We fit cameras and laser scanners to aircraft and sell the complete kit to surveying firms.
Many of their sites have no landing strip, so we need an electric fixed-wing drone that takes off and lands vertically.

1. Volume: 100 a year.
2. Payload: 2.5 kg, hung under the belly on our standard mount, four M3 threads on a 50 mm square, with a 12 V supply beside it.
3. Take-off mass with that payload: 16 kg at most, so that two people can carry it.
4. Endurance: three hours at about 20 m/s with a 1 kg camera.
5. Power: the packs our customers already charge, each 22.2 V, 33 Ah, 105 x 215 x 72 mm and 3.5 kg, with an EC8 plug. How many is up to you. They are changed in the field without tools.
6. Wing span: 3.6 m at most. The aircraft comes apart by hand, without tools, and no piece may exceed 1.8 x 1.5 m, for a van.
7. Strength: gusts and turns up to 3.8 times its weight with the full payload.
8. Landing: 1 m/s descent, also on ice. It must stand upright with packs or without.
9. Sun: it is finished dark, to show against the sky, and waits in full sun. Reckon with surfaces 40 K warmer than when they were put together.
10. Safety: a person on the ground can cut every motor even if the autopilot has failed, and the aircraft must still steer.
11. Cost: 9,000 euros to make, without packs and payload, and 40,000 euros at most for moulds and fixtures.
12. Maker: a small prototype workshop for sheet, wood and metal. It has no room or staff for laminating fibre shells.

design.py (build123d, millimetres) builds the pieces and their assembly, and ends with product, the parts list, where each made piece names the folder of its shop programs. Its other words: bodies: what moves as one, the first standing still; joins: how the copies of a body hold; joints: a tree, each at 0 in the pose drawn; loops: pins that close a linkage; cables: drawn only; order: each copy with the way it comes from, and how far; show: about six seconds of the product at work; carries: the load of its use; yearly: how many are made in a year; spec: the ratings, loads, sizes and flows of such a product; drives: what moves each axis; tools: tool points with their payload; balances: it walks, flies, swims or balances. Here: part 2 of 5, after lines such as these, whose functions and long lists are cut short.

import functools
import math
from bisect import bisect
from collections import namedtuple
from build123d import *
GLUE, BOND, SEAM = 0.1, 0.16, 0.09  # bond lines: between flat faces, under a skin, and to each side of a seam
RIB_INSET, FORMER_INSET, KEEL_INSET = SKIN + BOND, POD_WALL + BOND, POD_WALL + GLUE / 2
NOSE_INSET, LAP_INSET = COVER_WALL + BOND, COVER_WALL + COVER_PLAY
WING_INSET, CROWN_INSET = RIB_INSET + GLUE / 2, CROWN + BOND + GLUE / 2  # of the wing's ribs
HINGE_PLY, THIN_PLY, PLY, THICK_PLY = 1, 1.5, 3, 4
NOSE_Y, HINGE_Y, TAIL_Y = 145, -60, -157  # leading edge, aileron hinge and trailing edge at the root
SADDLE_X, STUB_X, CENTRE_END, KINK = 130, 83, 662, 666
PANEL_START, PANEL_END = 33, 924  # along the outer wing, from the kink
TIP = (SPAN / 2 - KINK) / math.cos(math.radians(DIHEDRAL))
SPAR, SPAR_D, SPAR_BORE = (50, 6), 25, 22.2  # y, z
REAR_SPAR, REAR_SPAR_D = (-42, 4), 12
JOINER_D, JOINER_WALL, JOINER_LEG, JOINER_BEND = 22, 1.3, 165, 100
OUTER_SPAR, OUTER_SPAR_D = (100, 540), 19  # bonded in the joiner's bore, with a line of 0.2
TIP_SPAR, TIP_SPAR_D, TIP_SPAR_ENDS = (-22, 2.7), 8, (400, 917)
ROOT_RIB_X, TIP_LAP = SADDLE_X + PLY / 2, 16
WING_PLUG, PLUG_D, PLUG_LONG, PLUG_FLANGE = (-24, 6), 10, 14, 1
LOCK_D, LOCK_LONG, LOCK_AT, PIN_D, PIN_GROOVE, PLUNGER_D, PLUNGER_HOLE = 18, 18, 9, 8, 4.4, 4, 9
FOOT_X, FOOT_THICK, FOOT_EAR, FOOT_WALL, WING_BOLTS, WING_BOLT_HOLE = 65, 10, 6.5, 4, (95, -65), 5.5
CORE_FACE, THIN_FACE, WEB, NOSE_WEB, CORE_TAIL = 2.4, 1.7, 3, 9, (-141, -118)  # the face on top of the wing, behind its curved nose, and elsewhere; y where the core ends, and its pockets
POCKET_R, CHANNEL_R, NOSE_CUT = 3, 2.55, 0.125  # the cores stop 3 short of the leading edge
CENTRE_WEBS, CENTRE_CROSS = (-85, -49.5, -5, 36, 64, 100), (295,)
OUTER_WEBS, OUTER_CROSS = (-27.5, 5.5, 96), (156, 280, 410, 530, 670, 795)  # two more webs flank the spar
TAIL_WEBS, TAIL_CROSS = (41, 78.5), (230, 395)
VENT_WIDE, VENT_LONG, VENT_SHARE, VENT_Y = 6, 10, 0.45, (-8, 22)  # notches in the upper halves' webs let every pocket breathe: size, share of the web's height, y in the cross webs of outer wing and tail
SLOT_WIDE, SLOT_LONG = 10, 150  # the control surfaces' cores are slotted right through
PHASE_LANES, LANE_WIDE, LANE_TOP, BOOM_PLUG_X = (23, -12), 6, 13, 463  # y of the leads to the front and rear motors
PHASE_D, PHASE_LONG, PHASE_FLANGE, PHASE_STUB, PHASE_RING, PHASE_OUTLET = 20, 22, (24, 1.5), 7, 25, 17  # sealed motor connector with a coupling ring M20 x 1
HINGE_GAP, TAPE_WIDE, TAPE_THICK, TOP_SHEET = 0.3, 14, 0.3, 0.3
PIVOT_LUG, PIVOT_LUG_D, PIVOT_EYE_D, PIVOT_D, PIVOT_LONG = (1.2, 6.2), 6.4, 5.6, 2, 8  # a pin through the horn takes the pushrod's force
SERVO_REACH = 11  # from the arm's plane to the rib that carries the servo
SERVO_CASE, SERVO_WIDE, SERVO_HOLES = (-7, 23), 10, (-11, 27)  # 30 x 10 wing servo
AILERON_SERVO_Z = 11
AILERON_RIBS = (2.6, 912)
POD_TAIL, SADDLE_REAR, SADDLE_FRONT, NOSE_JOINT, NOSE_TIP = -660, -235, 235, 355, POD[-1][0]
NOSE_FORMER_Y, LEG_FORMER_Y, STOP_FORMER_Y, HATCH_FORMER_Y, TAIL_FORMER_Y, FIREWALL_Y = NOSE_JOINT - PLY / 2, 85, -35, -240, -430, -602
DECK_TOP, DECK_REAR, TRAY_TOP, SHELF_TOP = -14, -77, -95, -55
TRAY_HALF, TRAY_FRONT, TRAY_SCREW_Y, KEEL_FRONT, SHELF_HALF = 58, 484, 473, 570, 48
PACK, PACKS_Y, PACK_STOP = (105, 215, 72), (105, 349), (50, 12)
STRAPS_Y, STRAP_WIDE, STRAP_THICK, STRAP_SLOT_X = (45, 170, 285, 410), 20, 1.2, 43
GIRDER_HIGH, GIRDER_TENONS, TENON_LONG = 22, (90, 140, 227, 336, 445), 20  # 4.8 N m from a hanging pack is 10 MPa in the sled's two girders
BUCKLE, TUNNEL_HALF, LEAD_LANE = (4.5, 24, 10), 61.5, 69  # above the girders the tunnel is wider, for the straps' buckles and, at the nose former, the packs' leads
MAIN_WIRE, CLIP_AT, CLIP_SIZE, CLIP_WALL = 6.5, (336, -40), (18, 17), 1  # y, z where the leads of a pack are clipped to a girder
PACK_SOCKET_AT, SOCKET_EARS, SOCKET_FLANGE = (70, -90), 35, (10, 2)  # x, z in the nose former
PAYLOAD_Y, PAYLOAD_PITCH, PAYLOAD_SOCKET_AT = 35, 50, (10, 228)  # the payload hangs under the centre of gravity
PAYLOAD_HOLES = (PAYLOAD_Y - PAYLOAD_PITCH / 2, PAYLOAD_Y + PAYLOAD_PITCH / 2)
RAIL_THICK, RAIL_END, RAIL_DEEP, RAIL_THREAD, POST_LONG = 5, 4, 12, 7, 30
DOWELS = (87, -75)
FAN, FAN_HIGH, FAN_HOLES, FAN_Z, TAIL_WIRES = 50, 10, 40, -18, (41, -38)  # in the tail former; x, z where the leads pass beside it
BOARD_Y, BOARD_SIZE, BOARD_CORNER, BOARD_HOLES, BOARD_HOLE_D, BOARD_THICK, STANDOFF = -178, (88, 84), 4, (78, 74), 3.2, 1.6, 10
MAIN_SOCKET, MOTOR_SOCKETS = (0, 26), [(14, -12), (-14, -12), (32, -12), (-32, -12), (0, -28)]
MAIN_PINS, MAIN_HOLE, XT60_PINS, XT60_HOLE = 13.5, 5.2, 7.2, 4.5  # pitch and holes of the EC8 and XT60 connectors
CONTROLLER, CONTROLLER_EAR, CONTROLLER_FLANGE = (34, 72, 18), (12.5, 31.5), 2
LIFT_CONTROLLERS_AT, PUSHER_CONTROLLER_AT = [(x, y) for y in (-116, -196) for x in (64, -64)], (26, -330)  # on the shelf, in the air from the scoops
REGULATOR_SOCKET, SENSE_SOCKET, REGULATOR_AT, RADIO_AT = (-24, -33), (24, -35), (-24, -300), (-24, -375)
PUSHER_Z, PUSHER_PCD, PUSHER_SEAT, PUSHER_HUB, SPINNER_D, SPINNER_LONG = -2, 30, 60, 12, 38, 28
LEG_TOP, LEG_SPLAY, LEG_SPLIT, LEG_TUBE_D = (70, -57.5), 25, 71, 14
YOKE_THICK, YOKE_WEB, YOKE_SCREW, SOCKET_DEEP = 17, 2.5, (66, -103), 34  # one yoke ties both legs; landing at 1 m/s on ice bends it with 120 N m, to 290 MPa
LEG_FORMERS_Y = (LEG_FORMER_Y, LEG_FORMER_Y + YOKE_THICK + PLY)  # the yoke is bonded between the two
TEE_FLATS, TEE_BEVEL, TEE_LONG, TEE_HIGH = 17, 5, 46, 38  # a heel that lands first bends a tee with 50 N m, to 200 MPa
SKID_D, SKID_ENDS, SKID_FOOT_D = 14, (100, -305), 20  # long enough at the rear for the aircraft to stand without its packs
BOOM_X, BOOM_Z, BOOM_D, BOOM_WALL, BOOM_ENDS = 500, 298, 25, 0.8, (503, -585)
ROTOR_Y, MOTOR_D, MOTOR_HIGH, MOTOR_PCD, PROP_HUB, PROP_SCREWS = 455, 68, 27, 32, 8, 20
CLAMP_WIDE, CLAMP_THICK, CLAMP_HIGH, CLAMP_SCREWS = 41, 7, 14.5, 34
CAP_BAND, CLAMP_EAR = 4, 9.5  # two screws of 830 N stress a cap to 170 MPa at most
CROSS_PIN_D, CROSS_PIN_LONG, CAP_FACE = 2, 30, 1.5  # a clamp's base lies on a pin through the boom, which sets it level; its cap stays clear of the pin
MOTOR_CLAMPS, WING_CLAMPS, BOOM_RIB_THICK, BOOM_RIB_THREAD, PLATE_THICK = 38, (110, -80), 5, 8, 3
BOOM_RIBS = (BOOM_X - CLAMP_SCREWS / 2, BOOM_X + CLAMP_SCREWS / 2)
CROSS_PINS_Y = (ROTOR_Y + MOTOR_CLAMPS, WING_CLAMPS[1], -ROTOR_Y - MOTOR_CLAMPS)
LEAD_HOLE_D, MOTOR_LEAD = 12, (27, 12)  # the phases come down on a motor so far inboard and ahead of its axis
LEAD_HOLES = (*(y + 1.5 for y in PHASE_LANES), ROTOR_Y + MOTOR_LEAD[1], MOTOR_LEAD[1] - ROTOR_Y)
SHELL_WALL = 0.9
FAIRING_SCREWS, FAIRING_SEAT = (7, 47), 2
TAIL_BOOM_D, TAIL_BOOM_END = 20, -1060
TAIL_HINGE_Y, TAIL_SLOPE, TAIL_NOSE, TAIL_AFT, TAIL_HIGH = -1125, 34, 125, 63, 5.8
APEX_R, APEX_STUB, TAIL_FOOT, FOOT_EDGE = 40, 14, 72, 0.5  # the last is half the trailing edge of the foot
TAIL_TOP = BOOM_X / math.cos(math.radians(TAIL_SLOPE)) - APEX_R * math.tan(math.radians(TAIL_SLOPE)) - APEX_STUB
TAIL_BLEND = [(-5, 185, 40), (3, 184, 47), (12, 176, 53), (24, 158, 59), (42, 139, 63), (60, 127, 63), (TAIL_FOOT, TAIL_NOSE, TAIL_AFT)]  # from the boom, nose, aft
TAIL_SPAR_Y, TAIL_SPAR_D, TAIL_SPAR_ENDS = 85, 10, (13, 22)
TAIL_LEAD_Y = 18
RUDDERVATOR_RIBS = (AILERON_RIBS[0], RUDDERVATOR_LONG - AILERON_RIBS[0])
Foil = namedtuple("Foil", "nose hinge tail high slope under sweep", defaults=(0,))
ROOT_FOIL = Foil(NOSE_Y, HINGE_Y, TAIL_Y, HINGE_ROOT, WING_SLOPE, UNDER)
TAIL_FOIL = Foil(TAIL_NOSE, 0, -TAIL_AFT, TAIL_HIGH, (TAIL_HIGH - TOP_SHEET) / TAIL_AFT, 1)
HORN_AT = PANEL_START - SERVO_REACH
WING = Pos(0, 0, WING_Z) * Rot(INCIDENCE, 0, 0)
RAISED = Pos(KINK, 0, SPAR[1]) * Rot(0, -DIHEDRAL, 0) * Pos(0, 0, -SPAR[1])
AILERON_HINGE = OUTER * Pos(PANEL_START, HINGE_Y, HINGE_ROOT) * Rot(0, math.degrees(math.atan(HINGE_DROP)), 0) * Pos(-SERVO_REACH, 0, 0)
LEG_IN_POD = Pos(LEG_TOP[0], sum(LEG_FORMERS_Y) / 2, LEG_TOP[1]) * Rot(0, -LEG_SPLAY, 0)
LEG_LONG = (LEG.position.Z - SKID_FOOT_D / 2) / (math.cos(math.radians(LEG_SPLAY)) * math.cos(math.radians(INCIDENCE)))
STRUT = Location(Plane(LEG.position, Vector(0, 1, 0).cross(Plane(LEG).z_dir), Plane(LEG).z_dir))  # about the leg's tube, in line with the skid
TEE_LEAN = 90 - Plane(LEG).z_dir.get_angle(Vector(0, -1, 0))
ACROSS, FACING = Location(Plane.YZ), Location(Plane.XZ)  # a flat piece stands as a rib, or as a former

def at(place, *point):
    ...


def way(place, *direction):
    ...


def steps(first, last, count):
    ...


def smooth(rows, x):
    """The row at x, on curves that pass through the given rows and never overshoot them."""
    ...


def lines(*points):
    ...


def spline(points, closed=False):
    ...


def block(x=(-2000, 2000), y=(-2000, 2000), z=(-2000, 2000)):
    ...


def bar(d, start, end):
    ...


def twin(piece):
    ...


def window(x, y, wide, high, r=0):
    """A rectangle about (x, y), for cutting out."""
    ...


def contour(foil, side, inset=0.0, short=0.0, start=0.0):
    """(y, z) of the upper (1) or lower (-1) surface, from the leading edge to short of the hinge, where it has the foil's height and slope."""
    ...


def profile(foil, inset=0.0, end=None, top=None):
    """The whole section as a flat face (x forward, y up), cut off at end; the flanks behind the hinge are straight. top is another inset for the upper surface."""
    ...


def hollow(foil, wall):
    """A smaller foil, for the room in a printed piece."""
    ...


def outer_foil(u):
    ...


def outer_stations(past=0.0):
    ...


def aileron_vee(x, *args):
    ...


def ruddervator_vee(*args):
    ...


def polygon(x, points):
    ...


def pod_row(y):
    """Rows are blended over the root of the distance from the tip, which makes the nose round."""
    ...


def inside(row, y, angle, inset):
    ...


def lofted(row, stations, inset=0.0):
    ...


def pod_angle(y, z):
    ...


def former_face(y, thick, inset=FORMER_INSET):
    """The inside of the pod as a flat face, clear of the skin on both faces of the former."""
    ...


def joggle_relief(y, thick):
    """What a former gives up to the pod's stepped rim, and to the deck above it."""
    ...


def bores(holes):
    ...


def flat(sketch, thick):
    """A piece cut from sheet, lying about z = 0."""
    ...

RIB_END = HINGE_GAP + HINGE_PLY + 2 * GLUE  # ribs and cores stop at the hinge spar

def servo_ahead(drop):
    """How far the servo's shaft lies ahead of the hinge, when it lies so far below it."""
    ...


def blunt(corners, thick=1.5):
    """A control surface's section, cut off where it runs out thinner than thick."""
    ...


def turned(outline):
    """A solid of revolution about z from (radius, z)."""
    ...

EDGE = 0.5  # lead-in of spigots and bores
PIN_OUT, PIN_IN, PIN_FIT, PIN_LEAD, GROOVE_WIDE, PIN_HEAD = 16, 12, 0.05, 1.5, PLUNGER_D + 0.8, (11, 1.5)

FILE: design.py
def make_incidence_pin():
    """The lock's plunger drops into its groove, and its head lies behind the root block's boss. z = 0 is the face of the centre wing."""
    r, g, h, back = (PIN_D - PIN_FIT) / 2, PIN_GROOVE / 2, PIN_HEAD[0] / 2, -PIN_IN - PIN_HEAD[1]
    a, b = LOCK_AT - GROOVE_WIDE / 2, LOCK_AT + GROOVE_WIDE / 2
    return turned([(0, back), (h, back), (h, -PIN_IN), (r, -PIN_IN), (r, a), (g, a), (g, b), (r, b), (r, PIN_OUT - PIN_LEAD), (r - PIN_LEAD, PIN_OUT), (0, PIN_OUT)])


LOCK_SPIGOT, LOCK_BORE, LOCK_SLOT, PLUNGER_THREAD = (REAR_SPAR_D - 2 - GLUE, 12), 7, PIN_D + 1.6, 6


def lock_slot():
    with BuildSketch() as sketch:
        SlotOverall(LOCK_SLOT, PIN_D, rotation=90)
    return sketch.sketch


def make_panel_lock():
    """Plugs the rear spar and takes the incidence pin in a slot along the chord, so that pin and joiner never bind; z runs inboard."""
    r, s, end = LOCK_D / 2, LOCK_SPIGOT[0] / 2, LOCK_LONG + LOCK_SPIGOT[1]
    with BuildPart() as part:
        add(turned([(LOCK_BORE / 2, 0), (r, 0), (r, LOCK_LONG), (s, LOCK_LONG), (s, end - EDGE), (s - EDGE, end), (LOCK_BORE / 2, end)]))
        extrude(lock_slot(), PIN_OUT + EDGE, mode=Mode.SUBTRACT)
        add(bar(PLUNGER_THREAD, (0, 0, LOCK_AT), (r, 0, LOCK_AT)), mode=Mode.SUBTRACT)  # M6
    return part.part


# ---------------------------------------------------------------- foam cores
# Routed from rigid polyurethane board. The halves are bonded web on web round the spars, and the skins close the torsion box over the solid nose.
Core = namedtuple("Core", "body side pockets channels")  # side: the face lies above (1) or below (-1) the flat back
Channel = namedtuple("Channel", "x y z r", defaults=(CHANNEL_R,))  # a box with round upright corners, open at the back
THROUGH, OPEN_END = (-40, 40), 5  # pockets and channels run out so far past the ends, where ribs close them


def between(first, last, webs, thick=WEB):
    """The spans that webs at the given places leave free."""
    edges = [first, *(w + s * thick / 2 for w in webs for s in (-1, 1)), last]
    return list(zip(edges[::2], edges[1::2]))


def about(middle, size):
    return middle - size / 2, middle + size / 2


def foil_height(foil, side, y):
    if y > foil.hinge:
        return abs(smooth(contour(foil, side)[::-1], y)[0])
    return (foil.high - foil.slope * (foil.hinge - y)) * (1 if side > 0 else foil.under)


def half_profile(x, foil, side, end):
    """One half of the room between the skins, from behind the leading edge back to end."""
    points = [(x, y, z) for y, z in contour(foil, side, RIB_INSET, max(end - foil.hinge, 0), NOSE_CUT)]
    aft = [(x, end, side * (foil_height(foil, side, end) - RIB_INSET))] * (end < foil.hinge)
    back = [(x, p[1], side * GLUE / 2) for p in ((aft or points)[-1], points[0])]
    return Wire([spline(points), *lines(points[-1], *aft, *back, points[0])])


def pocket(foil_at, side, face, x, rear, fronts):
    """The four corners between which a ball of POCKET_R sweeps out a pocket. Its floor is flat, and leaves the face at least as thick as given."""
    r = POCKET_R
    plan = [(x[0] + r, rear + r), (x[1] - r, rear + r), (x[1] - r, fronts[1] - r), (x[0] + r, fronts[0] - r)]
    a, b, c, d = skin = [Vector(u, y, foil_height(foil_at(u), side, y)) for u, y in plan]
    n = (c - a).cross(d - b).normalized()
    level = min(p.dot(n) for p in skin) - RIB_INSET - face - r
    return [Vector(u, y, side * (level - u * n.X - y * n.Y) / n.Z) for u, y in plan]


def pocket_room(corners, side):
    back = [Vector(p.X, p.Y, -side * 10) for p in corners]
    return Solid.make_loft([Wire.make_polygon(corners), Wire.make_polygon(back)], ruled=True).offset_3d([], POCKET_R, kind=Kind.ARC)


def channel_room(channel):
    (x0, x1), (y0, y1), (z0, z1), r = channel
    with BuildPart() as part:
        with BuildSketch(Plane.XY.offset(z0)), Locations(((x0 + x1) / 2, (y0 + y1) / 2)):
            Circle(r) if math.isclose(2 * r, x1 - x0) else RectangleRounded(x1 - x0, y1 - y0, r)
        extrude(amount=z1 - z0)
    return part.part


def spar_channel(place, d, ends):
    """A tube is bonded to the webs that flank it, and in its notches in the cross webs."""
    return Channel(ends, about(place[0], d + 2 * GLUE), about(place[1], d + 2 * GLUE))


def round_channel(x, y, d, z):
    return Channel(about(x, d), about(y, d), z, d / 2)


def vent(foil, x, y, size=(VENT_WIDE, VENT_LONG)):
    """A notch across a web."""
    return Channel(about(x, size[0]), about(y, size[1]), (0, round(VENT_SHARE * foil_height(foil, 1, y), 1)))


def cross_vent(foil, x, y):
    return vent(foil, x, y, (VENT_LONG, VENT_WIDE))


def cored(core):
    with BuildPart() as part:
        add(core.body)
        add([pocket_room(corners, core.side) for corners in core.pockets] + [channel_room(channel) for channel in core.channels], mode=Mode.SUBTRACT)
    return part.part


def half_core(body, side, pockets, channels):
    return Core(body, side, pockets, [c for c in channels if max(side * z for z in c.z) > GLUE])


def centre_core(side):
    """The boom's two ribs are bonded between its cross webs, which lead their torque into the skins. The lower half stays solid round the motors' sockets. The bays breathe by the leads' lane."""
    first, last, slot = ROOT_RIB_X + PLY / 2 + GLUE, CENTRE_END - PLY - GLUE, BOOM_RIB_THICK + 2 * GLUE
    body = Solid.extrude(Face(half_profile(first, ROOT_FOIL, side, CORE_TAIL[0])), (last - first, 0, 0))
    ends, lane = (first - OPEN_END, last + OPEN_END), lambda y, x: Channel(x, about(y, LANE_WIDE), (0, LANE_TOP))
    bays, pockets, vents = between(*ends, BOOM_RIBS, slot + 2 * WEB), [], []
    for x in between(*bays[0], CENTRE_CROSS) + bays[1:]:
        vents += [vent(ROOT_FOIL, sum(x) / 2, y) for y in CENTRE_WEBS]
        for rear, front in between(CORE_TAIL[1], NOSE_Y - NOSE_WEB, CENTRE_WEBS):
            seat = side < 0 and x[0] < BOOM_PLUG_X < x[1] and any(rear < y < front for y in PHASE_LANES)
            pockets.append(pocket(lambda u: ROOT_FOIL, side, CORE_FACE if side > 0 and rear < CENTRE_WEBS[-1] else THIN_FACE, (x[0], BOOM_PLUG_X - PHASE_D / 2 - WEB) if seat else x, rear, (front, front)))
    channels = [spar_channel(SPAR, SPAR_D, ends), spar_channel(REAR_SPAR, REAR_SPAR_D, ends), lane(WING_PLUG[0], (CENTRE_CROSS[0] - 10, BOOM_RIBS[1] + 15)), *(lane(y, about(CENTRE_CROSS[0], 20)) for y in PHASE_LANES),
                *(Channel(about(x, slot), (WING_CLAMPS[1] - 9, WING_CLAMPS[0] + 9), THROUGH) for x in BOOM_RIBS),
                *(round_channel(BOOM_PLUG_X, y, PHASE_D + 2 * GLUE, (THROUGH[0], LANE_TOP)) for y in PHASE_LANES),
                Channel((CENTRE_END - LOCK_LONG - 3, ends[1]), (REAR_SPAR[0] - LOCK_D / 2 - 1, WING_PLUG[0] + PLUG_D / 2 + 2), about(REAR_SPAR[1], LOCK_D + 0.6)),  # panel lock and servo socket
                round_channel(CENTRE_END - LOCK_AT, REAR_SPAR[0], PLUNGER_HOLE, (THROUGH[0], 0))]
    return half_core(body, side, pockets, channels + vents)


@functools.cache
def make_centre_core_right():
    return cored(centre_core(1))


def make_centre_core_left():
    return twin(make_centre_core_right())


@functools.cache
def make_centre_lower_core_right():
    return cored(centre_core(-1))


def make_centre_lower_core_left():
    return twin(make_centre_lower_core_right())


def outer_core(side):
    """Its root is open for the aileron's servo and lead."""
    first, last = PANEL_START + PLY + 3 * GLUE, PANEL_END - TIP_LAP - GLUE
    stations = [first, *(u for u in outer_stations(-GLUE) if first + 10 < u < last - 5), last]
    body = Solid.make_loft([half_profile(u, outer_foil(u), side, HINGE_Y + RIB_END) for u in stations])
    nose, pockets = lambda u: outer_foil(u).nose - NOSE_WEB * math.hypot(1, outer_foil(u).sweep), []
    root, tip = first - OPEN_END, last + OPEN_END
    vents = [cross_vent(outer_foil(u), u, VENT_Y[0]) for u in OUTER_CROSS]
    for u in between(root, tip, OUTER_CROSS):
        flanks = about(SPAR[0], (JOINER_D if u[1] < JOINER_LEG else OUTER_SPAR_D) + WEB)
        *spans, (rear, _) = between(HINGE_Y + RIB_END + WEB, NOSE_Y, sorted(y for y in (*OUTER_WEBS, *flanks) if y + 10 < nose(u[1])))
        vents += [vent(outer_foil(sum(u) / 2), sum(u) / 2, front + WEB / 2) for _, front in spans]
        for rear, fronts in [*((a, (b, b)) for a, b in spans), (rear, [nose(s) for s in u])]:
            pockets.append(pocket(outer_foil, side, CORE_FACE if side > 0 and rear < OUTER_WEBS[-1] else THIN_FACE, u, rear, fronts))
    channels = [spar_channel(SPAR, JOINER_D, (root, JOINER_LEG + 4)), spar_channel(SPAR, OUTER_SPAR_D, (JOINER_LEG, OUTER_SPAR[1] + 4)), spar_channel(TIP_SPAR, TIP_SPAR_D, (TIP_SPAR_ENDS[0] - 4, tip)),
                Channel((root, 62), (-14, 34), (0, AILERON_SERVO_Z + SERVO_WIDE / 2 + 0.5)), Channel((root, 84), (WING_PLUG[0] - 6, 14), (0, AILERON_SERVO_Z + 2))]
    return half_core(body, side, pockets, channels + vents)


@functools.cache
def make_outer_core_right():
    return cored(outer_core(1))


def make_outer_core_left():
    return twin(make_outer_core_right())


@functools.cache
def make_outer_lower_core_right():
    return cored(outer_core(-1))


def make_outer_lower_core_left():
    return twin(make_outer_lower_core_right())


def tail_core(side):
    """x runs up the panel from the boom; its root is open for the servo and its lead."""
    first, last = TAIL_FOOT + PLY + GLUE, TAIL_TOP - PLY - GLUE
    body = Solid.extrude(Face(half_profile(first, TAIL_FOIL, side, RIB_END)), (last - first, 0, 0))
    root, top = first - OPEN_END, last + OPEN_END
    pockets = [pocket(lambda u: TAIL_FOIL, side, THIN_FACE, x, rear, (front, front)) for x in between(root, top, TAIL_CROSS) for rear, front in between(RIB_END + WEB, TAIL_NOSE - NOSE_WEB, TAIL_WEBS)]
    channels = [spar_channel((TAIL_SPAR_Y, 0), TAIL_SPAR_D, (root, top)), Channel((root, 100), (30, 76), about(0, SERVO_WIDE + 0.6)), Channel((root, 122), (TAIL_LEAD_Y - 4, 60), about(0, 5))]
    vents = [vent(TAIL_FOIL, sum(x) / 2, y) for x in between(root, top, TAIL_CROSS) for y in TAIL_WEBS] + [cross_vent(TAIL_FOIL, x, VENT_Y[1]) for x in TAIL_CROSS]
    return half_core(body, side, pockets, channels + vents)


def make_tail_core():
    return cored(tail_core(1))


def make_tail_core_twin():
    return cored(tail_core(-1))


def surface_core(section, stations):
    """Fills a control surface between its end ribs. Both skins are bonded to every web; section(x) is the room between them."""
    def trimmed(x):
        front, rear, under, keel = blunt(section(x), 2.5)
        y = front[0] + (keel[0] - front[0]) * 4 / (front[1] - keel[1])
        return [(y, front[1]), rear, under, keel, (y, front[1] - 4)]

    first, last, slots = stations[0], stations[-1], []
    for x in between(first + WEB, last - WEB, steps(first, last, round((last - first) / SLOT_LONG) + 1)[1:-1]):
        (front, _), (rear, _), *_ = trimmed(x[1])
        webs = [front - WEB / 2 - k * (SLOT_WIDE + WEB) for k in range(1, 9)]
        slots += [Channel(x, y, THROUGH) for y in between(rear + WEB, front - WEB, sorted(w for w in webs if w > rear + WEB)) if y[1] - y[0] > 6]
    return Core(Solid.make_loft([polygon(x, trimmed(x)) for x in stations]), -1, [], slots)


def aileron_core():
    return surface_core(lambda x: aileron_vee(x, RIB_INSET, -TOP_SHEET - GLUE / 2), steps(AILERON_RIBS[0] + PLY / 2 + GLUE, AILERON_RIBS[1] - PLY / 2 - GLUE, 9))


@functools.cache
def make_aileron_core_right():
    return cored(aileron_core())


def make_aileron_core_left():
    return twin(make_aileron_core_right())


def ruddervator_core():
    return surface_core(lambda x: ruddervator_vee(RIB_INSET, -TOP_SHEET - GLUE / 2), about(0, RUDDERVATOR_RIBS[1] - RUDDERVATOR_RIBS[0] - PLY - 2 * GLUE))


def make_ruddervator_core():
    return cored(ruddervator_core())


# ---------------------------------------------------------------- printed ends of wing and tail
def pivot_lug(place):
    """The lug for a control surface's pivot pin, and the way by which the pin goes in; z runs along the hinge, away from the horn."""
    (near, far), r = PIVOT_LUG, PIVOT_LUG_D / 2
    return place * turned([(0, near), (r, near), (r, far), (r - 1.2, far + 4), (0, far + 4)]), place * bar(PIVOT_D + 0.3, (0, 0, 0), (0, 0, far + PIVOT_LONG + 5))


def eye_slot(place):
    return place * block((-PIVOT_LUG[0], PIVOT_LUG[0]), (0, PIVOT_EYE_D / 2 + 0.5), (-PIVOT_EYE_D / 2 - 0.5, 10))


ROOT_WALL, ROOT_FACE = 1.2, 1.8


@functools.cache
def make_root_block_right():
    """Closes the outer wing at the kink and carries the incidence pin and the aileron's pivot. x = 0 is the face of the centre wing."""
    raised, hinge = Pos(-CENTRE_END, 0, 0) * RAISED, Pos(-CENTRE_END, 0, 0) * WING.inverse() * AILERON_HINGE
    rib = lambda u: Plane(raised * Pos(u, 0, 0) * ACROSS)
    out, (lug, pin_way) = way(raised, 1, 0, 0), pivot_lug(hinge * Rot(0, -90, 0))
    rooms = profile(ROOT_FOIL, ROOT_WALL, HINGE_Y + 2), Face(Wire.make_polygon([(-62, -5.7), (-62, 13.4), (-130, 2.9), (-130, -0.8)]))
    with BuildPart() as part:
        extrude(rib(-10) * profile(ROOT_FOIL, 0, TAIL_Y + 5), PANEL_START + 10 - 2 * GLUE, dir=out)
        add([Solid.extrude(rib(-10) * room, out * 50) & block(x=(ROOT_FACE, 100)) for room in rooms], mode=Mode.SUBTRACT)
        add([bar(JOINER_D + 3.4, at(raised, -6, *SPAR), at(raised, PANEL_START - 2 * GLUE, *SPAR)), bar(PIN_D + 5, (1, *REAR_SPAR), (PIN_IN - GLUE, *REAR_SPAR))])
        add([bar(JOINER_D + 0.4, at(raised, -10, *SPAR), at(raised, 50, *SPAR)), bar(PIN_D + 0.3, (-1, *REAR_SPAR), (20, *REAR_SPAR))], mode=Mode.SUBTRACT)
        add(block(x=(-20, 2 * GLUE)), mode=Mode.SUBTRACT)
        add(raised * block((HORN_AT - 2.5, 50), (-200, HINGE_Y + HINGE_GAP)), mode=Mode.SUBTRACT)  # room for the aileron
        add(raised * block((HORN_AT - 3.5, 50), (-8, 12), (AILERON_SERVO_Z, 50)), mode=Mode.SUBTRACT)  # slot for the servo's arm
        add(block((-1, ROOT_FACE + 1), (-31, 34), (-1, AILERON_SERVO_Z + 6)), mode=Mode.SUBTRACT)  # the servo's plug hangs out here, and the servo is drawn out
        extrude(Plane.YZ * window(95, 6, 50, 20, 9), ROOT_FACE + 1, mode=Mode.SUBTRACT)
        add(lug)
        add([pin_way, eye_slot(hinge)], mode=Mode.SUBTRACT)
    return part.part


def make_root_block_left():
    return twin(make_root_block_right())


BLISTER = [(-12, 8, 36, 10, 2.6), (2, 9.5, 37, 10, 2.6), (18, 9, 35, 10, 2.4), (32, 6, 30, 12, 2.2), (42, 2.5, 25, 17, 2)]


def make_servo_blister():
    row = lambda y: smooth(BLISTER, y)
    with BuildPart() as part:
        add(lofted(row, steps(BLISTER[0][0], BLISTER[-1][0], 7)))
        add(lofted(row, steps(BLISTER[0][0] - 1, 26, 6), SHELL_WALL), mode=Mode.SUBTRACT)
        extrude(Plane.YZ * profile(ROOT_FOIL, -GLUE), 20, both=True, mode=Mode.SUBTRACT)
    return part.part


def make_wing_tip_right():
    sections = []
    for share, slim in ((0, 1), (0.4, 0.95), (0.75, 0.78), (1, 0.4)):
        u = PANEL_END + GLUE + share * (TIP - PANEL_END - GLUE)
        foil = outer_foil(u)
        foil = foil._replace(nose=foil.nose - 12 * (1 - slim), high=foil.high * slim, slope=foil.slope * slim)
        sections.append(Plane.YZ.offset(u) * profile(foil, 0, HINGE_Y + HINGE_GAP))
    with BuildPart() as part:
        loft(sections)
        loft([Plane.YZ.offset(u) * profile(outer_foil(u), WING_INSET, HINGE_Y + RIB_END, CROWN_INSET) for u in steps(PANEL_END - TIP_LAP, PANEL_END + 2 * GLUE, 3)])  # bonded between the skins
        add(bar(TIP_SPAR_D + 0.3, (TIP_SPAR_ENDS[0], *TIP_SPAR), (TIP_SPAR_ENDS[1] + 1, *TIP_SPAR)), mode=Mode.SUBTRACT)
        extrude(Plane.YZ.offset(PANEL_END + 3) * window(-42, 2.6, 27, 11, 3), -TIP_LAP - 4, mode=Mode.SUBTRACT)
    return part.part


def make_wing_tip_left():
    return twin(make_wing_tip_right())


def tail_pockets(*spans):
    """Rooms in the tail's section, between the given y."""
    whole = profile(hollow(TAIL_FOIL, SHELL_WALL))
    return [whole & block(x=span, z=(-1, 1)) for span in spans]


@functools.cache
def tail_foot():
    """Blends the tail panel into the boom, and houses the top of the servo."""
    def section(d, wall=0.0):
        nose, aft = smooth(TAIL_BLEND, d)
        high = TAIL_HIGH * min(1, 0.75 + 0.01 * d)
        foil = Foil(nose, 0, -TAIL_AFT, high, (high - FOOT_EDGE) / aft, 1)
        return Plane.YZ.offset(-d) * (profile(hollow(foil, wall), 0, 20 - aft) if wall else profile(foil, 0, -aft))

    end, horn_at, servo_y, front = TAIL_BOOM_END - TAIL_HINGE_Y, SERVO_REACH - TAIL_FOOT, servo_ahead(TAIL_HIGH), TAIL_BLEND[0][1] + 1
    hinge = Pos(horn_at, 0, TAIL_HIGH)
    lug, pin_way = pivot_lug(hinge * Rot(0, 90, 0))
    with BuildPart() as part:
        loft([section(d) for d in steps(TAIL_BLEND[0][0], TAIL_FOOT - GLUE, 11)])
        with BuildSketch():
            with BuildLine():
                flank = Spline((11.5, front), (12.2, 150), (12.5, 90), (11.5, 25), (7.5, -15), (2, -38))
                Polyline(flank @ 1, (0, -38), (0, front), flank @ 0)
            make_face()
        add(revolve(axis=Axis.Y, mode=Mode.PRIVATE).rotate(Axis.Y, 45))
        room = loft([section(d, SHELL_WALL) for d in steps(5, TAIL_FOOT + 1, 9)], mode=Mode.PRIVATE)
        sleeves = bar(TAIL_BOOM_D + 3.3, (0, -100, 0), (0, 200, 0)), bar(TAIL_SPAR_D + 3.3, (0, TAIL_SPAR_Y, 0), (-100, TAIL_SPAR_Y, 0))
        webs = block(y=(TAIL_SPAR_Y - 2, TAIL_SPAR_Y + 2)), block((-100, horn_at + 4), (-100, 2)), block((-100, horn_at + 21), (-2, 2))
        add(room.cut(*sleeves, *webs), mode=Mode.SUBTRACT)
        add(bar(TAIL_BOOM_D + 0.3, (0, end, 0), (0, 210, 0)), mode=Mode.SUBTRACT)
        add(bar(TAIL_SPAR_D + 0.3, (-TAIL_SPAR_ENDS[0], TAIL_SPAR_Y, 0), (-100, TAIL_SPAR_Y, 0)), mode=Mode.SUBTRACT)
        add(Rot(-90, 0, 0) * turned([(0, -28), (2.6, -28), (6.2, -15), (8.9, 5), (10.2, 25), (10.6, end - 4), (TAIL_BOOM_D / 2 - 1, end - 2), (TAIL_BOOM_D / 2 - 1, end), (0, end)]), mode=Mode.SUBTRACT)
        add(block((-20, 0), (TAIL_LEAD_Y - 4, end - 5), (-4, 4)), mode=Mode.SUBTRACT)  # the servo's lead
        add(block((-100, horn_at + 2.5), (-100, HINGE_GAP)), mode=Mode.SUBTRACT)  # room for the ruddervator
        add(block((-100, horn_at + 3.5), (servo_y - 10, servo_y + 10), (-20, 0)), mode=Mode.SUBTRACT)  # slot for the servo's arm
        add(block((horn_at - 3.5, horn_at + 3.5), (0, 14), (-20, 3)), mode=Mode.SUBTRACT)  # and for the horn
        add(lug)
        add([pin_way, eye_slot(hinge)], mode=Mode.SUBTRACT)
    return part.part


def servo_hatch(gap=0.0):
    """In the underside of the tail's foot"""
    return block((-100, -26 - gap), (30 + gap, TAIL_SPAR_Y - 8 - gap), (-20, -1))


def make_tail_foot_right():
    with BuildPart() as part:
        add(tail_foot())
        add(servo_hatch(), mode=Mode.SUBTRACT)
    return part.part


def make_tail_foot_left():
    return twin(make_tail_foot_right())


def make_servo_cover_right():
    with BuildPart() as part:
        add(tail_foot())
        add(servo_hatch(GLUE), mode=Mode.INTERSECT)
    return part.part


def make_servo_cover_left():
    return twin(make_servo_cover_right())


def make_tail_apex():
    """The bend between the two panels, about its centre."""
    right = Rot(0, TAIL_SLOPE, 0) * Pos(0, 0, APEX_R)
    end = Plane(right * ACROSS)
    bend = Axis((0, 0, 0), (0, -1, 0))
    with BuildSketch() as section:
        add(profile(TAIL_FOIL, 0, -TAIL_AFT))
        add(tail_pockets((0, TAIL_SPAR_Y - 6.5), (TAIL_SPAR_Y + 6.5, TAIL_NOSE - 6)), mode=Mode.SUBTRACT)
        Polygon((-1.5, 4.7), (-46, 1), (-46, -1), (-1.5, -4.7), align=None, mode=Mode.SUBTRACT)
    face = end * section.face()
    with BuildPart() as part:
        revolve(face, bend, 2 * TAIL_SLOPE)
        stub = extrude(face, APEX_STUB - GLUE, dir=end.z_dir)
        mirror(stub, Plane.YZ)
        socket = bar(TAIL_SPAR_D + 0.3, at(right, APEX_STUB - TAIL_SPAR_ENDS[1], TAIL_SPAR_Y, 0), at(right, 30, TAIL_SPAR_Y, 0))
        add([socket, socket.mirror(Plane.YZ)], mode=Mode.SUBTRACT)
    return part.part


# ---------------------------------------------------------------- frame of the pod
TRAY_UNDER, DECK_UNDER, SLOT = TRAY_TOP - PLY, DECK_TOP - THICK_PLY, PLY + 0.2
TAB_X, TAB_WIDE = 28, 20
HORNS = {NOSE_FORMER_Y: 68, STOP_FORMER_Y: 74, **dict.fromkeys(LEG_FORMERS_Y, 74)}  # beyond this x a former reaches up through the deck
KEEL_JOINTS = {NOSE_FORMER_Y: -128, **dict.fromkeys(LEG_FORMERS_Y, -106)}  # keel and former are halved at this height


def low_former(y):
    """A former that ends under the deck; those ahead of the stop former guide the sled by its girders."""
    with BuildSketch() as sketch:
        add(former_face(y, PLY))
        add(window(0, DECK_TOP + 50, 300, 100), mode=Mode.SUBTRACT)
        add(window(0, DECK_UNDER + 50, 2 * HORNS[y], 100), mode=Mode.SUBTRACT)
        if y in KEEL_JOINTS:
            add([window(0, TRAY_UNDER + 50, 2 * TRAY_HALF + 1, 100), window(0, TRAY_TOP + GIRDER_HIGH + 50, 2 * TUNNEL_HALF, 100)], mode=Mode.SUBTRACT)
            add([window(s * (STRAP_SLOT_X + PACK[0] / 2) / 2, TRAY_UNDER, 14, 2 * STRAP_THICK + 1) for s in (1, -1)], mode=Mode.SUBTRACT)  # the straps pass under the tray's edges
            add(window(0, KEEL_JOINTS[y] + 50, SLOT, 100), mode=Mode.SUBTRACT)
    return sketch.sketch


def socket_ears():
    return [(a * PACK_SOCKET_AT[0], PACK_SOCKET_AT[1] + b * SOCKET_EARS / 2) for a in (1, -1) for b in (1, -1)]


def make_nose_former():
    with BuildSketch() as sketch:
        add(low_former(NOSE_FORMER_Y))
        with Locations([(s * DOWELS[0], DOWELS[1]) for s in (1, -1)]):
            Circle(2.1, mode=Mode.SUBTRACT)
        with Locations((30, -126), (-30, -126)):
            SlotOverall(42, 34, mode=Mode.SUBTRACT)
        add([window(s * PACK_SOCKET_AT[0], PACK_SOCKET_AT[1], EC8[1] + 0.3, EC8[0] + 0.3) for s in (1, -1)], mode=Mode.SUBTRACT)
        add(window(0, CLIP_AT[1], 2 * LEAD_LANE, CLIP_SIZE[1] + 10, 4), mode=Mode.SUBTRACT)
        with Locations(socket_ears()):
            Circle(1.7, mode=Mode.SUBTRACT)
    return flat(sketch.sketch, PLY)


def yoke_screws():
    return [(s * YOKE_SCREW[0], YOKE_SCREW[1]) for s in (1, -1)]


def rail_notches():
    return [window(s * PAYLOAD_PITCH / 2, TRAY_UNDER - RAIL_END / 2 + 0.5, RAIL_THICK + 0.2, RAIL_END + 1.2) for s in (1, -1)]


def make_leg_former():
    with BuildSketch() as sketch:
        add(low_former(LEG_FORMER_Y))
        add(rail_notches(), mode=Mode.SUBTRACT)
        with Locations(yoke_screws()):
            Circle(2.25, mode=Mode.SUBTRACT)
    return flat(sketch.sketch, PLY)


def make_front_leg_former():
    return flat(low_former(LEG_FORMERS_Y[1]), PLY)


def payload_rail_blank():
    """Its ends lie in notches of two formers, under the tray."""
    rear, front, end, low = STOP_FORMER_Y - PLY / 2, LEG_FORMER_Y + PLY / 2, TRAY_UNDER - RAIL_END, TRAY_UNDER - RAIL_DEEP
    a, b = PAYLOAD_HOLES
    with BuildSketch() as sketch:
        Polygon((rear, TRAY_UNDER), (rear, end), (a - 25, end), (a - 5, low), (b + 5, low), (front - 6, end), (front, end), (front, TRAY_UNDER), align=None)
    return flat(sketch.sketch, RAIL_THICK)


def make_payload_rail():
    low = TRAY_UNDER - RAIL_DEEP
    with BuildPart() as part:
        add(payload_rail_blank())
        add([bar(3, (y, low, 0), (y, low + RAIL_THREAD, 0)) for y in PAYLOAD_HOLES], mode=Mode.SUBTRACT)  # 4 x M3 on a 50 square; blind, so that nothing reaches a pack
        add([bar(2.5, (y, low, 0), (y, low + RAIL_THREAD + 2, 0)) for y in PAYLOAD_HOLES], mode=Mode.SUBTRACT)
    return part.part


def tab_slots(top, play=0.2):
    return [window(s * TAB_X, top - PLY / 2, TAB_WIDE + play, PLY + play) for s in (1, -1)]

def make_stop_former():
    with BuildSketch() as sketch:
        add(low_former(STOP_FORMER_Y))
        add(tab_slots(TRAY_TOP, 0.6) + tab_slots(SHELF_TOP), mode=Mode.SUBTRACT)
        add(rail_notches(), mode=Mode.SUBTRACT)
        add([window(0, -36, 132, 22, 8), window(0, -76, 120, 20, 8), window(83, -48, 14, 40, 6), window(-83, -48, 14, 40, 6)], mode=Mode.SUBTRACT)
    return flat(sketch.sketch, PLY)


def make_hatch_former():
    with BuildSketch() as sketch:
        add(former_face(HATCH_FORMER_Y, PLY))
        with BuildSketch(mode=Mode.SUBTRACT):
            add(former_face(HATCH_FORMER_Y, PLY, 10))
            add(window(0, SHELF_TOP - PLY - 50, 300, 100), mode=Mode.SUBTRACT)
        add([window(0, -71, 70, 12, 5), *joggle_relief(HATCH_FORMER_Y, PLY)], mode=Mode.SUBTRACT)
    return flat(sketch.sketch, PLY)


def fan_screws():
    return [(s * FAN_HOLES / 2, FAN_Z + s * FAN_HOLES / 2) for s in (1, -1)]


def make_tail_former():
    """Shuts the pod but for the fan, so that all the air passes the controllers, and then the pusher's motor."""
    x, z = TAIL_WIRES
    with BuildSketch() as sketch:
        add(former_face(TAIL_FORMER_Y, THIN_PLY))
        add([*tab_slots(SHELF_TOP), window(x, z, 17, 7, 3), window(-x, z, 14, 9, 4), *joggle_relief(TAIL_FORMER_Y, THIN_PLY)], mode=Mode.SUBTRACT)
        with Locations((0, FAN_Z)):
            Circle(FAN / 2 - 1, mode=Mode.SUBTRACT)
        with Locations(fan_screws()):
            Circle(1.7, mode=Mode.SUBTRACT)
    return flat(sketch.sketch, THIN_PLY)


PUSHER_LEAD = -22  # the motor's terminals lie so far under its axis
PUSHER_VENTS, PUSHER_VENT_D, FIREWALL_RIM, FIREWALL_SPOKE = PolarLocations(14.5, 3, 0, 270).locations, 6.5, 6, 7


def make_firewall():
    """A hub on three spokes, which leaves 1200 mm2 for the cooling air. With the rear deck off, the motor and its screws lie open."""
    with BuildSketch() as sketch:
        add(former_face(FIREWALL_Y, THICK_PLY, KEEL_INSET))
        add(joggle_relief(FIREWALL_Y, THICK_PLY), mode=Mode.SUBTRACT)
        with BuildSketch(mode=Mode.SUBTRACT):
            add(former_face(FIREWALL_Y, THICK_PLY, FIREWALL_RIM))
            with Locations((0, PUSHER_Z)):
                Circle(21, mode=Mode.SUBTRACT)
                Rectangle(26, 40, align=(Align.CENTER, Align.MIN), mode=Mode.SUBTRACT)
                with PolarLocations(25, 2, 225, 180):
                    Rectangle(40, FIREWALL_SPOKE, mode=Mode.SUBTRACT)
        with Locations((0, PUSHER_Z)):
            Circle(5, mode=Mode.SUBTRACT)
            with PolarLocations(PUSHER_PCD / 2, 4, 45):
                Circle(2.25, mode=Mode.SUBTRACT)  # 4 x M4 on a 30 circle
            with Locations(PUSHER_VENTS):
                Circle(PUSHER_VENT_D / 2, mode=Mode.SUBTRACT)  # into the motor's base
        with Locations((0, PUSHER_Z + PUSHER_LEAD)):
            SlotOverall(18, 6, mode=Mode.SUBTRACT)
    return flat(sketch.sketch, THICK_PLY)


NOSE_RING_Y = NOSE_JOINT + PLY / 2  # the latches draw the ring against the nose former


def make_nose_ring():
    with BuildSketch() as sketch:
        add(former_face(NOSE_RING_Y, PLY, NOSE_INSET))
        add(former_face(NOSE_RING_Y, PLY, 15), mode=Mode.SUBTRACT)
        with Locations([(s * DOWELS[0], DOWELS[1]) for s in (1, -1)]):
            Circle(2.05, mode=Mode.SUBTRACT)
    return flat(sketch.sketch, PLY)


KEEL_PAD = 28


def make_keel():
    """Backs the seam of the belly, carries the tray, and holds the compass out in the nose."""
    first, last = STOP_FORMER_Y + PLY / 2, NOSE_FORMER_Y + PLY / 2
    belly = [(y, inside(pod_row, y, 270, KEEL_INSET).Z) for y in steps(first, NOSE_FORMER_Y, 9)]
    with BuildSketch() as sketch:
        with BuildLine():
            Spline(*belly)
            Polyline(belly[-1], (NOSE_FORMER_Y, -141), (last + 10, -141), (KEEL_FRONT, -123), (KEEL_FRONT, -113), (TRAY_FRONT + 10, TRAY_UNDER), (first, TRAY_UNDER), belly[0])
        make_face()
        add(window(NOSE_FORMER_Y, KEEL_JOINTS[NOSE_FORMER_Y] - 50, SLOT, 100), mode=Mode.SUBTRACT)
        add(window(sum(LEG_FORMERS_Y) / 2, KEEL_JOINTS[LEG_FORMER_Y] - 50, YOKE_THICK + PLY + SLOT, 100), mode=Mode.SUBTRACT)  # over both leg formers and the yoke
        add([window(TRAY_SCREW_Y, TRAY_UNDER, KEEL_PAD + 0.2, 2 * THICK_PLY), window(TRAY_SCREW_Y, TRAY_UNDER, 16, 2 * THICK_PLY + 5)], mode=Mode.SUBTRACT)
        add([window(y, z, 64, high, high / 2 - 1) for y, z, high in ((148, -116, 14), (220, -121, 24), (300, -125, 30), (410, -117, 16))], mode=Mode.SUBTRACT)
    return flat(sketch.sketch, PLY)


def make_keel_pad():
    """Takes the tee nut for the tray's thumb screw."""
    with BuildSketch() as sketch:
        RectangleRounded(KEEL_PAD, KEEL_PAD, 4)
        Circle(T_NUT_D / 2, mode=Mode.SUBTRACT)
    return flat(sketch.sketch, THICK_PLY)


PACK_STOPS_Y = [y + s * (PACK[1] + PLY + 0.5) / 2 for y in PACKS_Y for s in (-1, 1)]


GIRDER_ENDS = (STOP_FORMER_Y + 42, PACK_STOPS_Y[-1] + 4)


def make_battery_tray():
    """The floor of a sled: the packs are strapped on it between their stops, on the bench. It slides in from the nose until its tabs lie in the stop former, and one thumb screw locks it."""
    first = STOP_FORMER_Y + PLY / 2
    bars = sorted([(y - STRAP_WIDE / 2 - 4, y + STRAP_WIDE / 2 + 4) for y in STRAPS_Y] + [(y - 7, y + 7) for y in PACK_STOPS_Y] + [(first, first + 8)])
    with BuildSketch() as sketch:
        Polygon((0, first), (TAB_X - TAB_WIDE / 2, first), (TAB_X - TAB_WIDE / 2, first - PLY), (TAB_X - 6, first - 3 * PLY), (TAB_X + 6, first - 3 * PLY), (TAB_X + TAB_WIDE / 2, first - PLY),
                (TAB_X + TAB_WIDE / 2, first), (TRAY_HALF - 8, first), *((TRAY_HALF, y) for y in GIRDER_ENDS), (12, TRAY_FRONT), (0, TRAY_FRONT), align=None)
        add([window(PACK[0] / 2 + 10, y, 20, STRAP_WIDE + 2) for y in STRAPS_Y] + [window(STRAP_SLOT_X, y, 3.5, STRAP_WIDE + 2) for y in STRAPS_Y], mode=Mode.SUBTRACT)
        add([window(TRAY_HALF, y, 2 * PLY + GLUE, TENON_LONG + 0.2) for y in GIRDER_TENONS], mode=Mode.SUBTRACT)
        mirror(about=Plane.YZ)
        add([window(0, (a[1] + b[0]) / 2, 88, b[0] - a[1], 6) for a, b in zip(bars, bars[1:]) if b[0] - a[1] > 14], mode=Mode.SUBTRACT)
        add([window(0, y, PACK_STOP[0] - 10 + 0.2, SLOT) for y in PACK_STOPS_Y], mode=Mode.SUBTRACT)
        with Locations((0, TRAY_SCREW_Y)):
            Circle(2.75, mode=Mode.SUBTRACT)
    return flat(sketch.sketch, PLY)


def make_tray_girder():
    """Tenoned and bonded on each edge of the tray, outside the straps, it bridges the gap between the packs; its ear carries the clip for a pack's leads."""
    (rear, front), (y, z), (wide, high), top = GIRDER_ENDS, CLIP_AT, CLIP_SIZE, TRAY_TOP + GIRDER_HIGH
    with BuildSketch() as sketch:
        Polygon((rear, TRAY_TOP), (front, TRAY_TOP), (front, TRAY_TOP + 8), (y + 40, top), (y + wide / 2 + 3, top), (y + wide / 2, z + high / 2), (y - wide / 2, z + high / 2), (y - wide / 2 - 3, top),
                (PACKS_Y[0], top), (rear, TRAY_TOP + 8), align=None)
        fillet(sketch.vertices().filter_by(lambda v: abs(v.Y - top) < 0.01 and abs(v.X - y) < wide), 6)
        add([window(y, TRAY_TOP - PLY / 2, TENON_LONG, PLY) for y in GIRDER_TENONS])
    return flat(sketch.sketch, PLY)


def make_pack_stop():
    """Its tenon is bonded in the tray."""
    with BuildSketch() as sketch:
        add(window(0, PACK_STOP[1] / 2, *PACK_STOP))
        fillet(sketch.vertices().group_by(Axis.Y)[-1], 6)
        add(window(0, -PLY / 2, PACK_STOP[0] - 10, PLY))
    return flat(sketch.sketch, PLY)


T_NUT_D = 6.5
RECEIVER_AT, AIRSPEED_AT, GNSS_AT, COMPASS_AT = (20, 85), (-34, 85), (0, 290), (552, -117)
FUSE_Y, TAP_FUSE_AT, CONTACTOR_AT, LONGERON = 160, (-3, 140), (-3, 117), 11


def make_wing_deck():
    """The wing's front bolts go through it into the leg yoke, the rear ones into tee nuts; the autopilot stands on it."""
    last, half = NOSE_FORMER_Y + PLY / 2, lambda y: inside(pod_row, y, pod_angle(y, DECK_TOP), FORMER_INSET + 1).X
    edge = [(half(y), y) for y in steps(DECK_REAR, last, 7)]
    with BuildSketch() as sketch:
        with BuildLine():
            Spline(*edge)
            Polyline(edge[-1], (0, last), (0, DECK_REAR), edge[0])
        make_face()
        add([window(x + 50, y, 100, SLOT) for y, x in HORNS.items()], mode=Mode.SUBTRACT)
        add([window(58, 139, 52, 48, 6), window(118, 25, 100, 100, 8), window(126, DECK_REAR, 100, 64, 8)], mode=Mode.SUBTRACT)
        for y, d in zip(WING_BOLTS, (WING_BOLT_HOLE, T_NUT_D)):
            with Locations((FOOT_X, y)):
                Circle(d / 2, mode=Mode.SUBTRACT)
        mirror(about=Plane.YZ)
        add([window(0, DECK_REAR, 76, 70, 8), window(0, 0, 104, 28, 6), window(0, 50, 104, 40, 6)], mode=Mode.SUBTRACT)
        with BuildSketch(mode=Mode.SUBTRACT) as windows:
            for a, b in ((FUSE_Y + 15, GNSS_AT[1] - 12), (GNSS_AT[1] + 12, last - 10)):
                Polygon((half(a) - LONGERON, a), (half(b) - LONGERON, b), (LONGERON - half(b), b), (LONGERON - half(a), a), align=None)
            fillet(windows.vertices(), 8)
    return flat(sketch.sketch, THICK_PLY)


def board_holes():
    return [(a * BOARD_HOLES[0] / 2, b * BOARD_HOLES[1] / 2) for a in (1, -1) for b in (1, -1)]


def controller_screws():
    return [(x + s * CONTROLLER_EAR[0], y - s * CONTROLLER_EAR[1]) for x, y in (*LIFT_CONTROLLERS_AT, PUSHER_CONTROLLER_AT) for s in (1, -1)]


def make_shelf():
    first, last, shoulder = TAIL_FORMER_Y + THIN_PLY / 2, STOP_FORMER_Y - PLY / 2, HATCH_FORMER_Y + PLY / 2 + GLUE
    wide, front = 2 * LIFT_CONTROLLERS_AT[0][0] + CONTROLLER[0] + 2, LIFT_CONTROLLERS_AT[0][1] + CONTROLLER[1] / 2 + 2
    with BuildSketch() as sketch:
        add([window(0, (first + last) / 2, 2 * SHELF_HALF, last - first), window(0, (front + shoulder) / 2, wide, front - shoulder, 4)])
        add([window(s * TAB_X, y, TAB_WIDE, 2 * PLY) for y in (first, last) for s in (1, -1)])
        add([window(0, -87, 76, 84, 10), window(0, BOARD_Y, 62, 84, 10), window(0, -255, 76, 16, 6), window(24, -397, 28, 42, 8)], mode=Mode.SUBTRACT)
        add([window(*place, 20, 52, 8) for place in (*LIFT_CONTROLLERS_AT, PUSHER_CONTROLLER_AT)], mode=Mode.SUBTRACT)
        add([window(s * 43, BOARD_Y, 10, 48, 4) for s in (1, -1)] + [window(30, -276, 22, 12, 5)], mode=Mode.SUBTRACT)
        add([window(*REGULATOR_AT, 28, 40, 6), window(*RADIO_AT, 18, 38, 6), window(-18, -338, 40, 16, 6), window(-18, -411, 40, 14, 6)], mode=Mode.SUBTRACT)
        with Locations([(x, BOARD_Y + y) for x, y in board_holes()] + controller_screws()):
            Circle(1.7, mode=Mode.SUBTRACT)
    return flat(sketch.sketch, PLY)


PAD_HIGH, PADS, AUTOPILOT = 5, (64, 44), (44, 54, 15)


def make_autopilot_tray():
    with BuildSketch() as sketch:
        RectangleRounded(PADS[0] + 14, PADS[1] + 14, 6)
        Circle(12, mode=Mode.SUBTRACT)
    return flat(sketch.sketch, PLY)


def make_power_board():
    with BuildPart() as part:
        with BuildSketch():
            RectangleRounded(*BOARD_SIZE, BOARD_CORNER)
            with Locations(board_holes()):
                Circle(BOARD_HOLE_D / 2, mode=Mode.SUBTRACT)
            with Locations(MAIN_SOCKET), GridLocations(MAIN_PINS, 0, 2, 1):
                Circle(MAIN_HOLE / 2, mode=Mode.SUBTRACT)
            with Locations([Pos(x, y) * Rot(0, 0, 90 * (x != 0)) for x, y in MOTOR_SOCKETS]), GridLocations(XT60_PINS, 0, 2, 1):
                Circle(XT60_HOLE / 2, mode=Mode.SUBTRACT)
        extrude(amount=BOARD_THICK)
    return part.part


# ---------------------------------------------------------------- legs
LEG_BORE, YOKE_ARM, YOKE_R = LEG_TUBE_D + GLUE, (72.5, 76), 5.5
YOKE_LUG_X, YOKE_LUG_THICK = FOOT_X - FOOT_THICK / 2, 8  # a lug on each arm lies under a wing foot, clear of the packs' straps
YOKE_POCKET, YOKE_POCKET_R = [(4, -108.5), (4, -122.7), (30, -121.2), (59, -112.3), (59, -104)], 3.2


def drilled_socket(top, along, deep):
    """A bore for a leg's tube, from deep along the given way up to top, where the drill's point begins."""
    r = LEG_BORE / 2
    return Location(Plane(top, z_dir=along)) * turned([(0, -0.6 * r), (r, 0), (r, deep), (0, deep)])


def on_leg(out, down):
    p = at(LEG_IN_POD, out, 0, -down)
    return p.X, p.Z


def leg_yoke_outline():
    """The bridge passes under the sled; the arms reach up to the deck, where their lugs hang the pod on the wing's front bolts."""
    foot, under, wall = TRAY_UNDER - 3.5, DECK_UNDER - YOKE_LUG_THICK, YOKE_THICK / 2
    hollow = [(TUNNEL_HALF, foot), (YOKE_ARM[0], -45), (YOKE_ARM[0], under), (YOKE_ARM[1], -49), on_leg(-wall - 2, SOCKET_DEEP)]
    with BuildSketch() as sketch:
        side = [(0, KEEL_JOINTS[LEG_FORMER_Y] - 0.3), hollow[0], (TUNNEL_HALF, -58), hollow[1], hollow[2], (YOKE_LUG_X, under), (YOKE_LUG_X, DECK_UNDER), (YOKE_ARM[1], DECK_UNDER),
                hollow[3], on_leg(wall, SOCKET_DEEP), hollow[4], (69, -109), (55, -116.5), (30, -123.7), (0, -125.5)]
        Polygon(*(side + [(-x, z) for x, z in side[-2:0:-1]])[::-1], align=None)
        fillet(sketch.vertices().filter_by(lambda v: any(math.dist((abs(v.X), v.Y), p) < 0.01 for p in side[:1] + hollow)), YOKE_R)
    return sketch.sketch


def leg_yoke_pockets():
    """They leave the bridge an I-section."""
    with BuildSketch() as sketch:
        Polygon(*YOKE_POCKET, align=None)
        fillet(sketch.vertices(), YOKE_POCKET_R)
        mirror(about=Plane.YZ)
    return sketch.sketch


def yoke_sockets():
    """The top of each leg's bore, and the way down it."""
    return [(Vector(s * LEG_TOP[0], LEG_TOP[1]), Vector(s * math.sin(math.radians(LEG_SPLAY)), -math.cos(math.radians(LEG_SPLAY)))) for s in (1, -1)]


def yoke_lugs():
    """Where the wing's front bolts enter the lugs."""
    return [Vector(s * FOOT_X, DECK_UNDER) for s in (1, -1)]


def make_leg_yoke():
    """Both legs' tubes are bonded in it, so that their moments meet in metal; it is located by two screws and bonded between two formers"""
    with BuildPart() as part:
        extrude(leg_yoke_outline(), YOKE_THICK / 2, both=True)
        for s in (1, -1):
            extrude(Pos(0, 0, s * YOKE_WEB / 2) * leg_yoke_pockets(), YOKE_THICK, dir=(0, 0, s), mode=Mode.SUBTRACT)
        with Locations(yoke_screws()):
            Hole(2)  # M4
        add([drilled_socket(top, along, SOCKET_DEEP + 1) for top, along in yoke_sockets()], mode=Mode.SUBTRACT)
        add([bar(5, top, top - (0, YOKE_LUG_THICK + YOKE_R)) for top in yoke_lugs()], mode=Mode.SUBTRACT)  # M5
    return part.part


TEE_STEM, TEE_BORE_END = Vector(0, 1, 0).rotate(Axis.Z, TEE_LEAN), 3


def skid_tee_outline(past=0.0):
    with BuildSketch() as sketch:
        Rectangle(TEE_LONG + 2 * past, TEE_FLATS)
        Rectangle(TEE_FLATS, TEE_HIGH + past, TEE_LEAN, (Align.CENTER, Align.MIN))
        fillet(sketch.vertices().filter_by(lambda v: abs(v.X) < TEE_FLATS and 0 < v.Y < TEE_FLATS), YOKE_R)
    return sketch.sketch


def tee_flanks(edges):
    """All edges but those across the three mouths."""
    return [e for e in edges if abs(e.center().X) < TEE_LONG / 2 - 1 and e.center().Y < TEE_HIGH - 1]


def make_skid_tee():
    """The skid is bonded through it, and the leg's tube into its stem, down to the skid"""
    with BuildPart() as part:
        extrude(skid_tee_outline(), TEE_FLATS / 2, both=True)
        chamfer(tee_flanks(e for face in part.faces().filter_by(Plane.XY) for e in face.edges()), TEE_BEVEL)
        add([bar(SKID_D + GLUE, (-TEE_LONG, 0, 0), (TEE_LONG, 0, 0)), drilled_socket(TEE_STEM * TEE_BORE_END, TEE_STEM, TEE_HIGH)], mode=Mode.SUBTRACT)
    return part.part


LEG_SHAPE = [(22, 67, 20.5), (50, 54, 16), (71, 37, 11.5), (100, 26, 9), (175, 25, 9), (235, 32, 9.5), (270, 40, 10), (297, 44, 10)]  # down from the top, half chord, half thickness
LEG_SLEEVE = LEG_TUBE_D / 2 + 2


def leg_loft(first, last, count, wall=0.0):
    def section(s):
        chord, thick = smooth(LEG_SHAPE, s)
        return Wire([spline([((thick - wall) * math.sin(a), (chord - 1.6 * wall) * math.cos(a), -s) for a in steps(0.3, 0.3 + 2 * math.pi, 17)[:-1]], True)])

    return Solid.make_loft([section(s) for s in steps(first, last, count)])


def make_leg():
    """A streamlined fairing, which carries nothing: it is bonded on the carbon tube at each end, and flares over the tee's stem."""
    end, stem = LEG_LONG - TEE_FLATS / 2 - 1.5, LEG_LONG - TEE_HIGH - 1
    with BuildPart() as part:
        add(leg_loft(LEG_SPLIT + GLUE, end, 13))
        sleeves = [block(y=(-LEG_SLEEVE, LEG_SLEEVE), z=span) for span in ((-LEG_SPLIT - 8, 0), (-stem, 8 - stem))]
        add(leg_loft(LEG_SPLIT - 1, end + 1, 13, SHELL_WALL).cut(*sleeves), mode=Mode.SUBTRACT)
        add(bar(LEG_TUBE_D + 0.3, (0, 0, 0), (0, 0, -LEG_LONG)), mode=Mode.SUBTRACT)
    return part.part


def make_leg_root_right():
    """The fillet between leg and pod; a piece of its own, to fit the printer"""
    with BuildPart() as part:
        add(leg_loft(LEG_SHAPE[0][0], LEG_SPLIT, 6))
        add(leg_loft(LEG_SHAPE[0][0] - 1, LEG_SPLIT + 1, 6, 1.2 * SHELL_WALL).cut(block(y=(-LEG_SLEEVE, LEG_SLEEVE), z=(-100, 8 - LEG_SPLIT))), mode=Mode.SUBTRACT)
        add(bar(LEG_TUBE_D + 0.3, (0, 0, 0), (0, 0, -100)), mode=Mode.SUBTRACT)
        add(STRUT.inverse() * WING * lofted(pod_row, steps(0, 200, 6), -BOND), mode=Mode.SUBTRACT)
    return max(part.solids(), key=lambda s: s.volume)


def make_leg_root_left():
    return twin(make_leg_root_right())


# ---------------------------------------------------------------- booms
def boom_holes():
    """For the leads and the cross pins. All lie in the flanks, where the tube's bending sets up no stress; the leads' holes face inboard"""
    leads = [(Vector(-BOOM_D / 2, y, 0), Vector(1, 0, 0), LEAD_HOLE_D) for y in LEAD_HOLES]
    return leads + [(Vector(s * BOOM_D / 2, y, 0), Vector(-s, 0, 0), CROSS_PIN_D + GLUE) for y in CROSS_PINS_Y for s in (1, -1)]


def make_boom():
    with BuildPart() as part:
        with BuildSketch(Plane.XZ.offset(-BOOM_ENDS[0])):
            Circle(BOOM_D / 2)
            Circle(BOOM_D / 2 - BOOM_WALL, mode=Mode.SUBTRACT)
        extrude(amount=BOOM_ENDS[0] - BOOM_ENDS[1])
        add(bores(boom_holes()), mode=Mode.SUBTRACT)
    return part.part


def clamp_half(sketch, hole):
    """Drawn about the boom's axis, z; the half lies toward +y."""
    with BuildPart() as part:
        extrude(sketch, CLAMP_THICK / 2, both=True)
        add([bar(hole, (s * CLAMP_SCREWS / 2, 0, 0), (s * CLAMP_SCREWS / 2, 20, 0)) for s in (1, -1)], mode=Mode.SUBTRACT)
    return part.part


def clamp_base_outline():
    with BuildSketch() as sketch:
        add(window(0, (CLAMP_HIGH + CROSS_PIN_D / 2) / 2, CLAMP_WIDE, CLAMP_HIGH - CROSS_PIN_D / 2))
        Circle(BOOM_D / 2, mode=Mode.SUBTRACT)
    return sketch.sketch


def clamp_cap_outline():
    with BuildSketch() as sketch:
        Circle(BOOM_D / 2 + CAP_BAND)
        add(window(0, CAP_FACE - 20, 60, 40), mode=Mode.SUBTRACT)
        add(window(0, (CAP_FACE + CLAMP_EAR) / 2, CLAMP_WIDE, CLAMP_EAR - CAP_FACE))
        fillet(sketch.vertices().filter_by(lambda v: v.Y > CLAMP_EAR - 0.5 and 1 < abs(v.X) < CLAMP_HIGH), 1.6)
        Circle(BOOM_D / 2, mode=Mode.SUBTRACT)
    return sketch.sketch


def make_clamp_base():
    """Tapped M3 right through: for the cap from above, and for the motor's plate from below."""
    return clamp_half(clamp_base_outline(), 3)


def make_boom_saddle():
    return clamp_half(clamp_base_outline(), 3.4)


def make_clamp_cap():
    return clamp_half(clamp_cap_outline(), 3.4)


def motor_screws():
    return [(MOTOR_PCD / 2 * math.cos(a), MOTOR_PCD / 2 * math.sin(a)) for a in (math.radians(45 + 90 * k) for k in range(4))]


def clamp_screws():
    return [(a * CLAMP_SCREWS / 2, b * MOTOR_CLAMPS) for b in (1, -1) for a in (1, -1)]


def fairing_screws():
    return [(a * FAIRING_SCREWS[0], b * FAIRING_SCREWS[1]) for a in (1, -1) for b in (1, -1)]
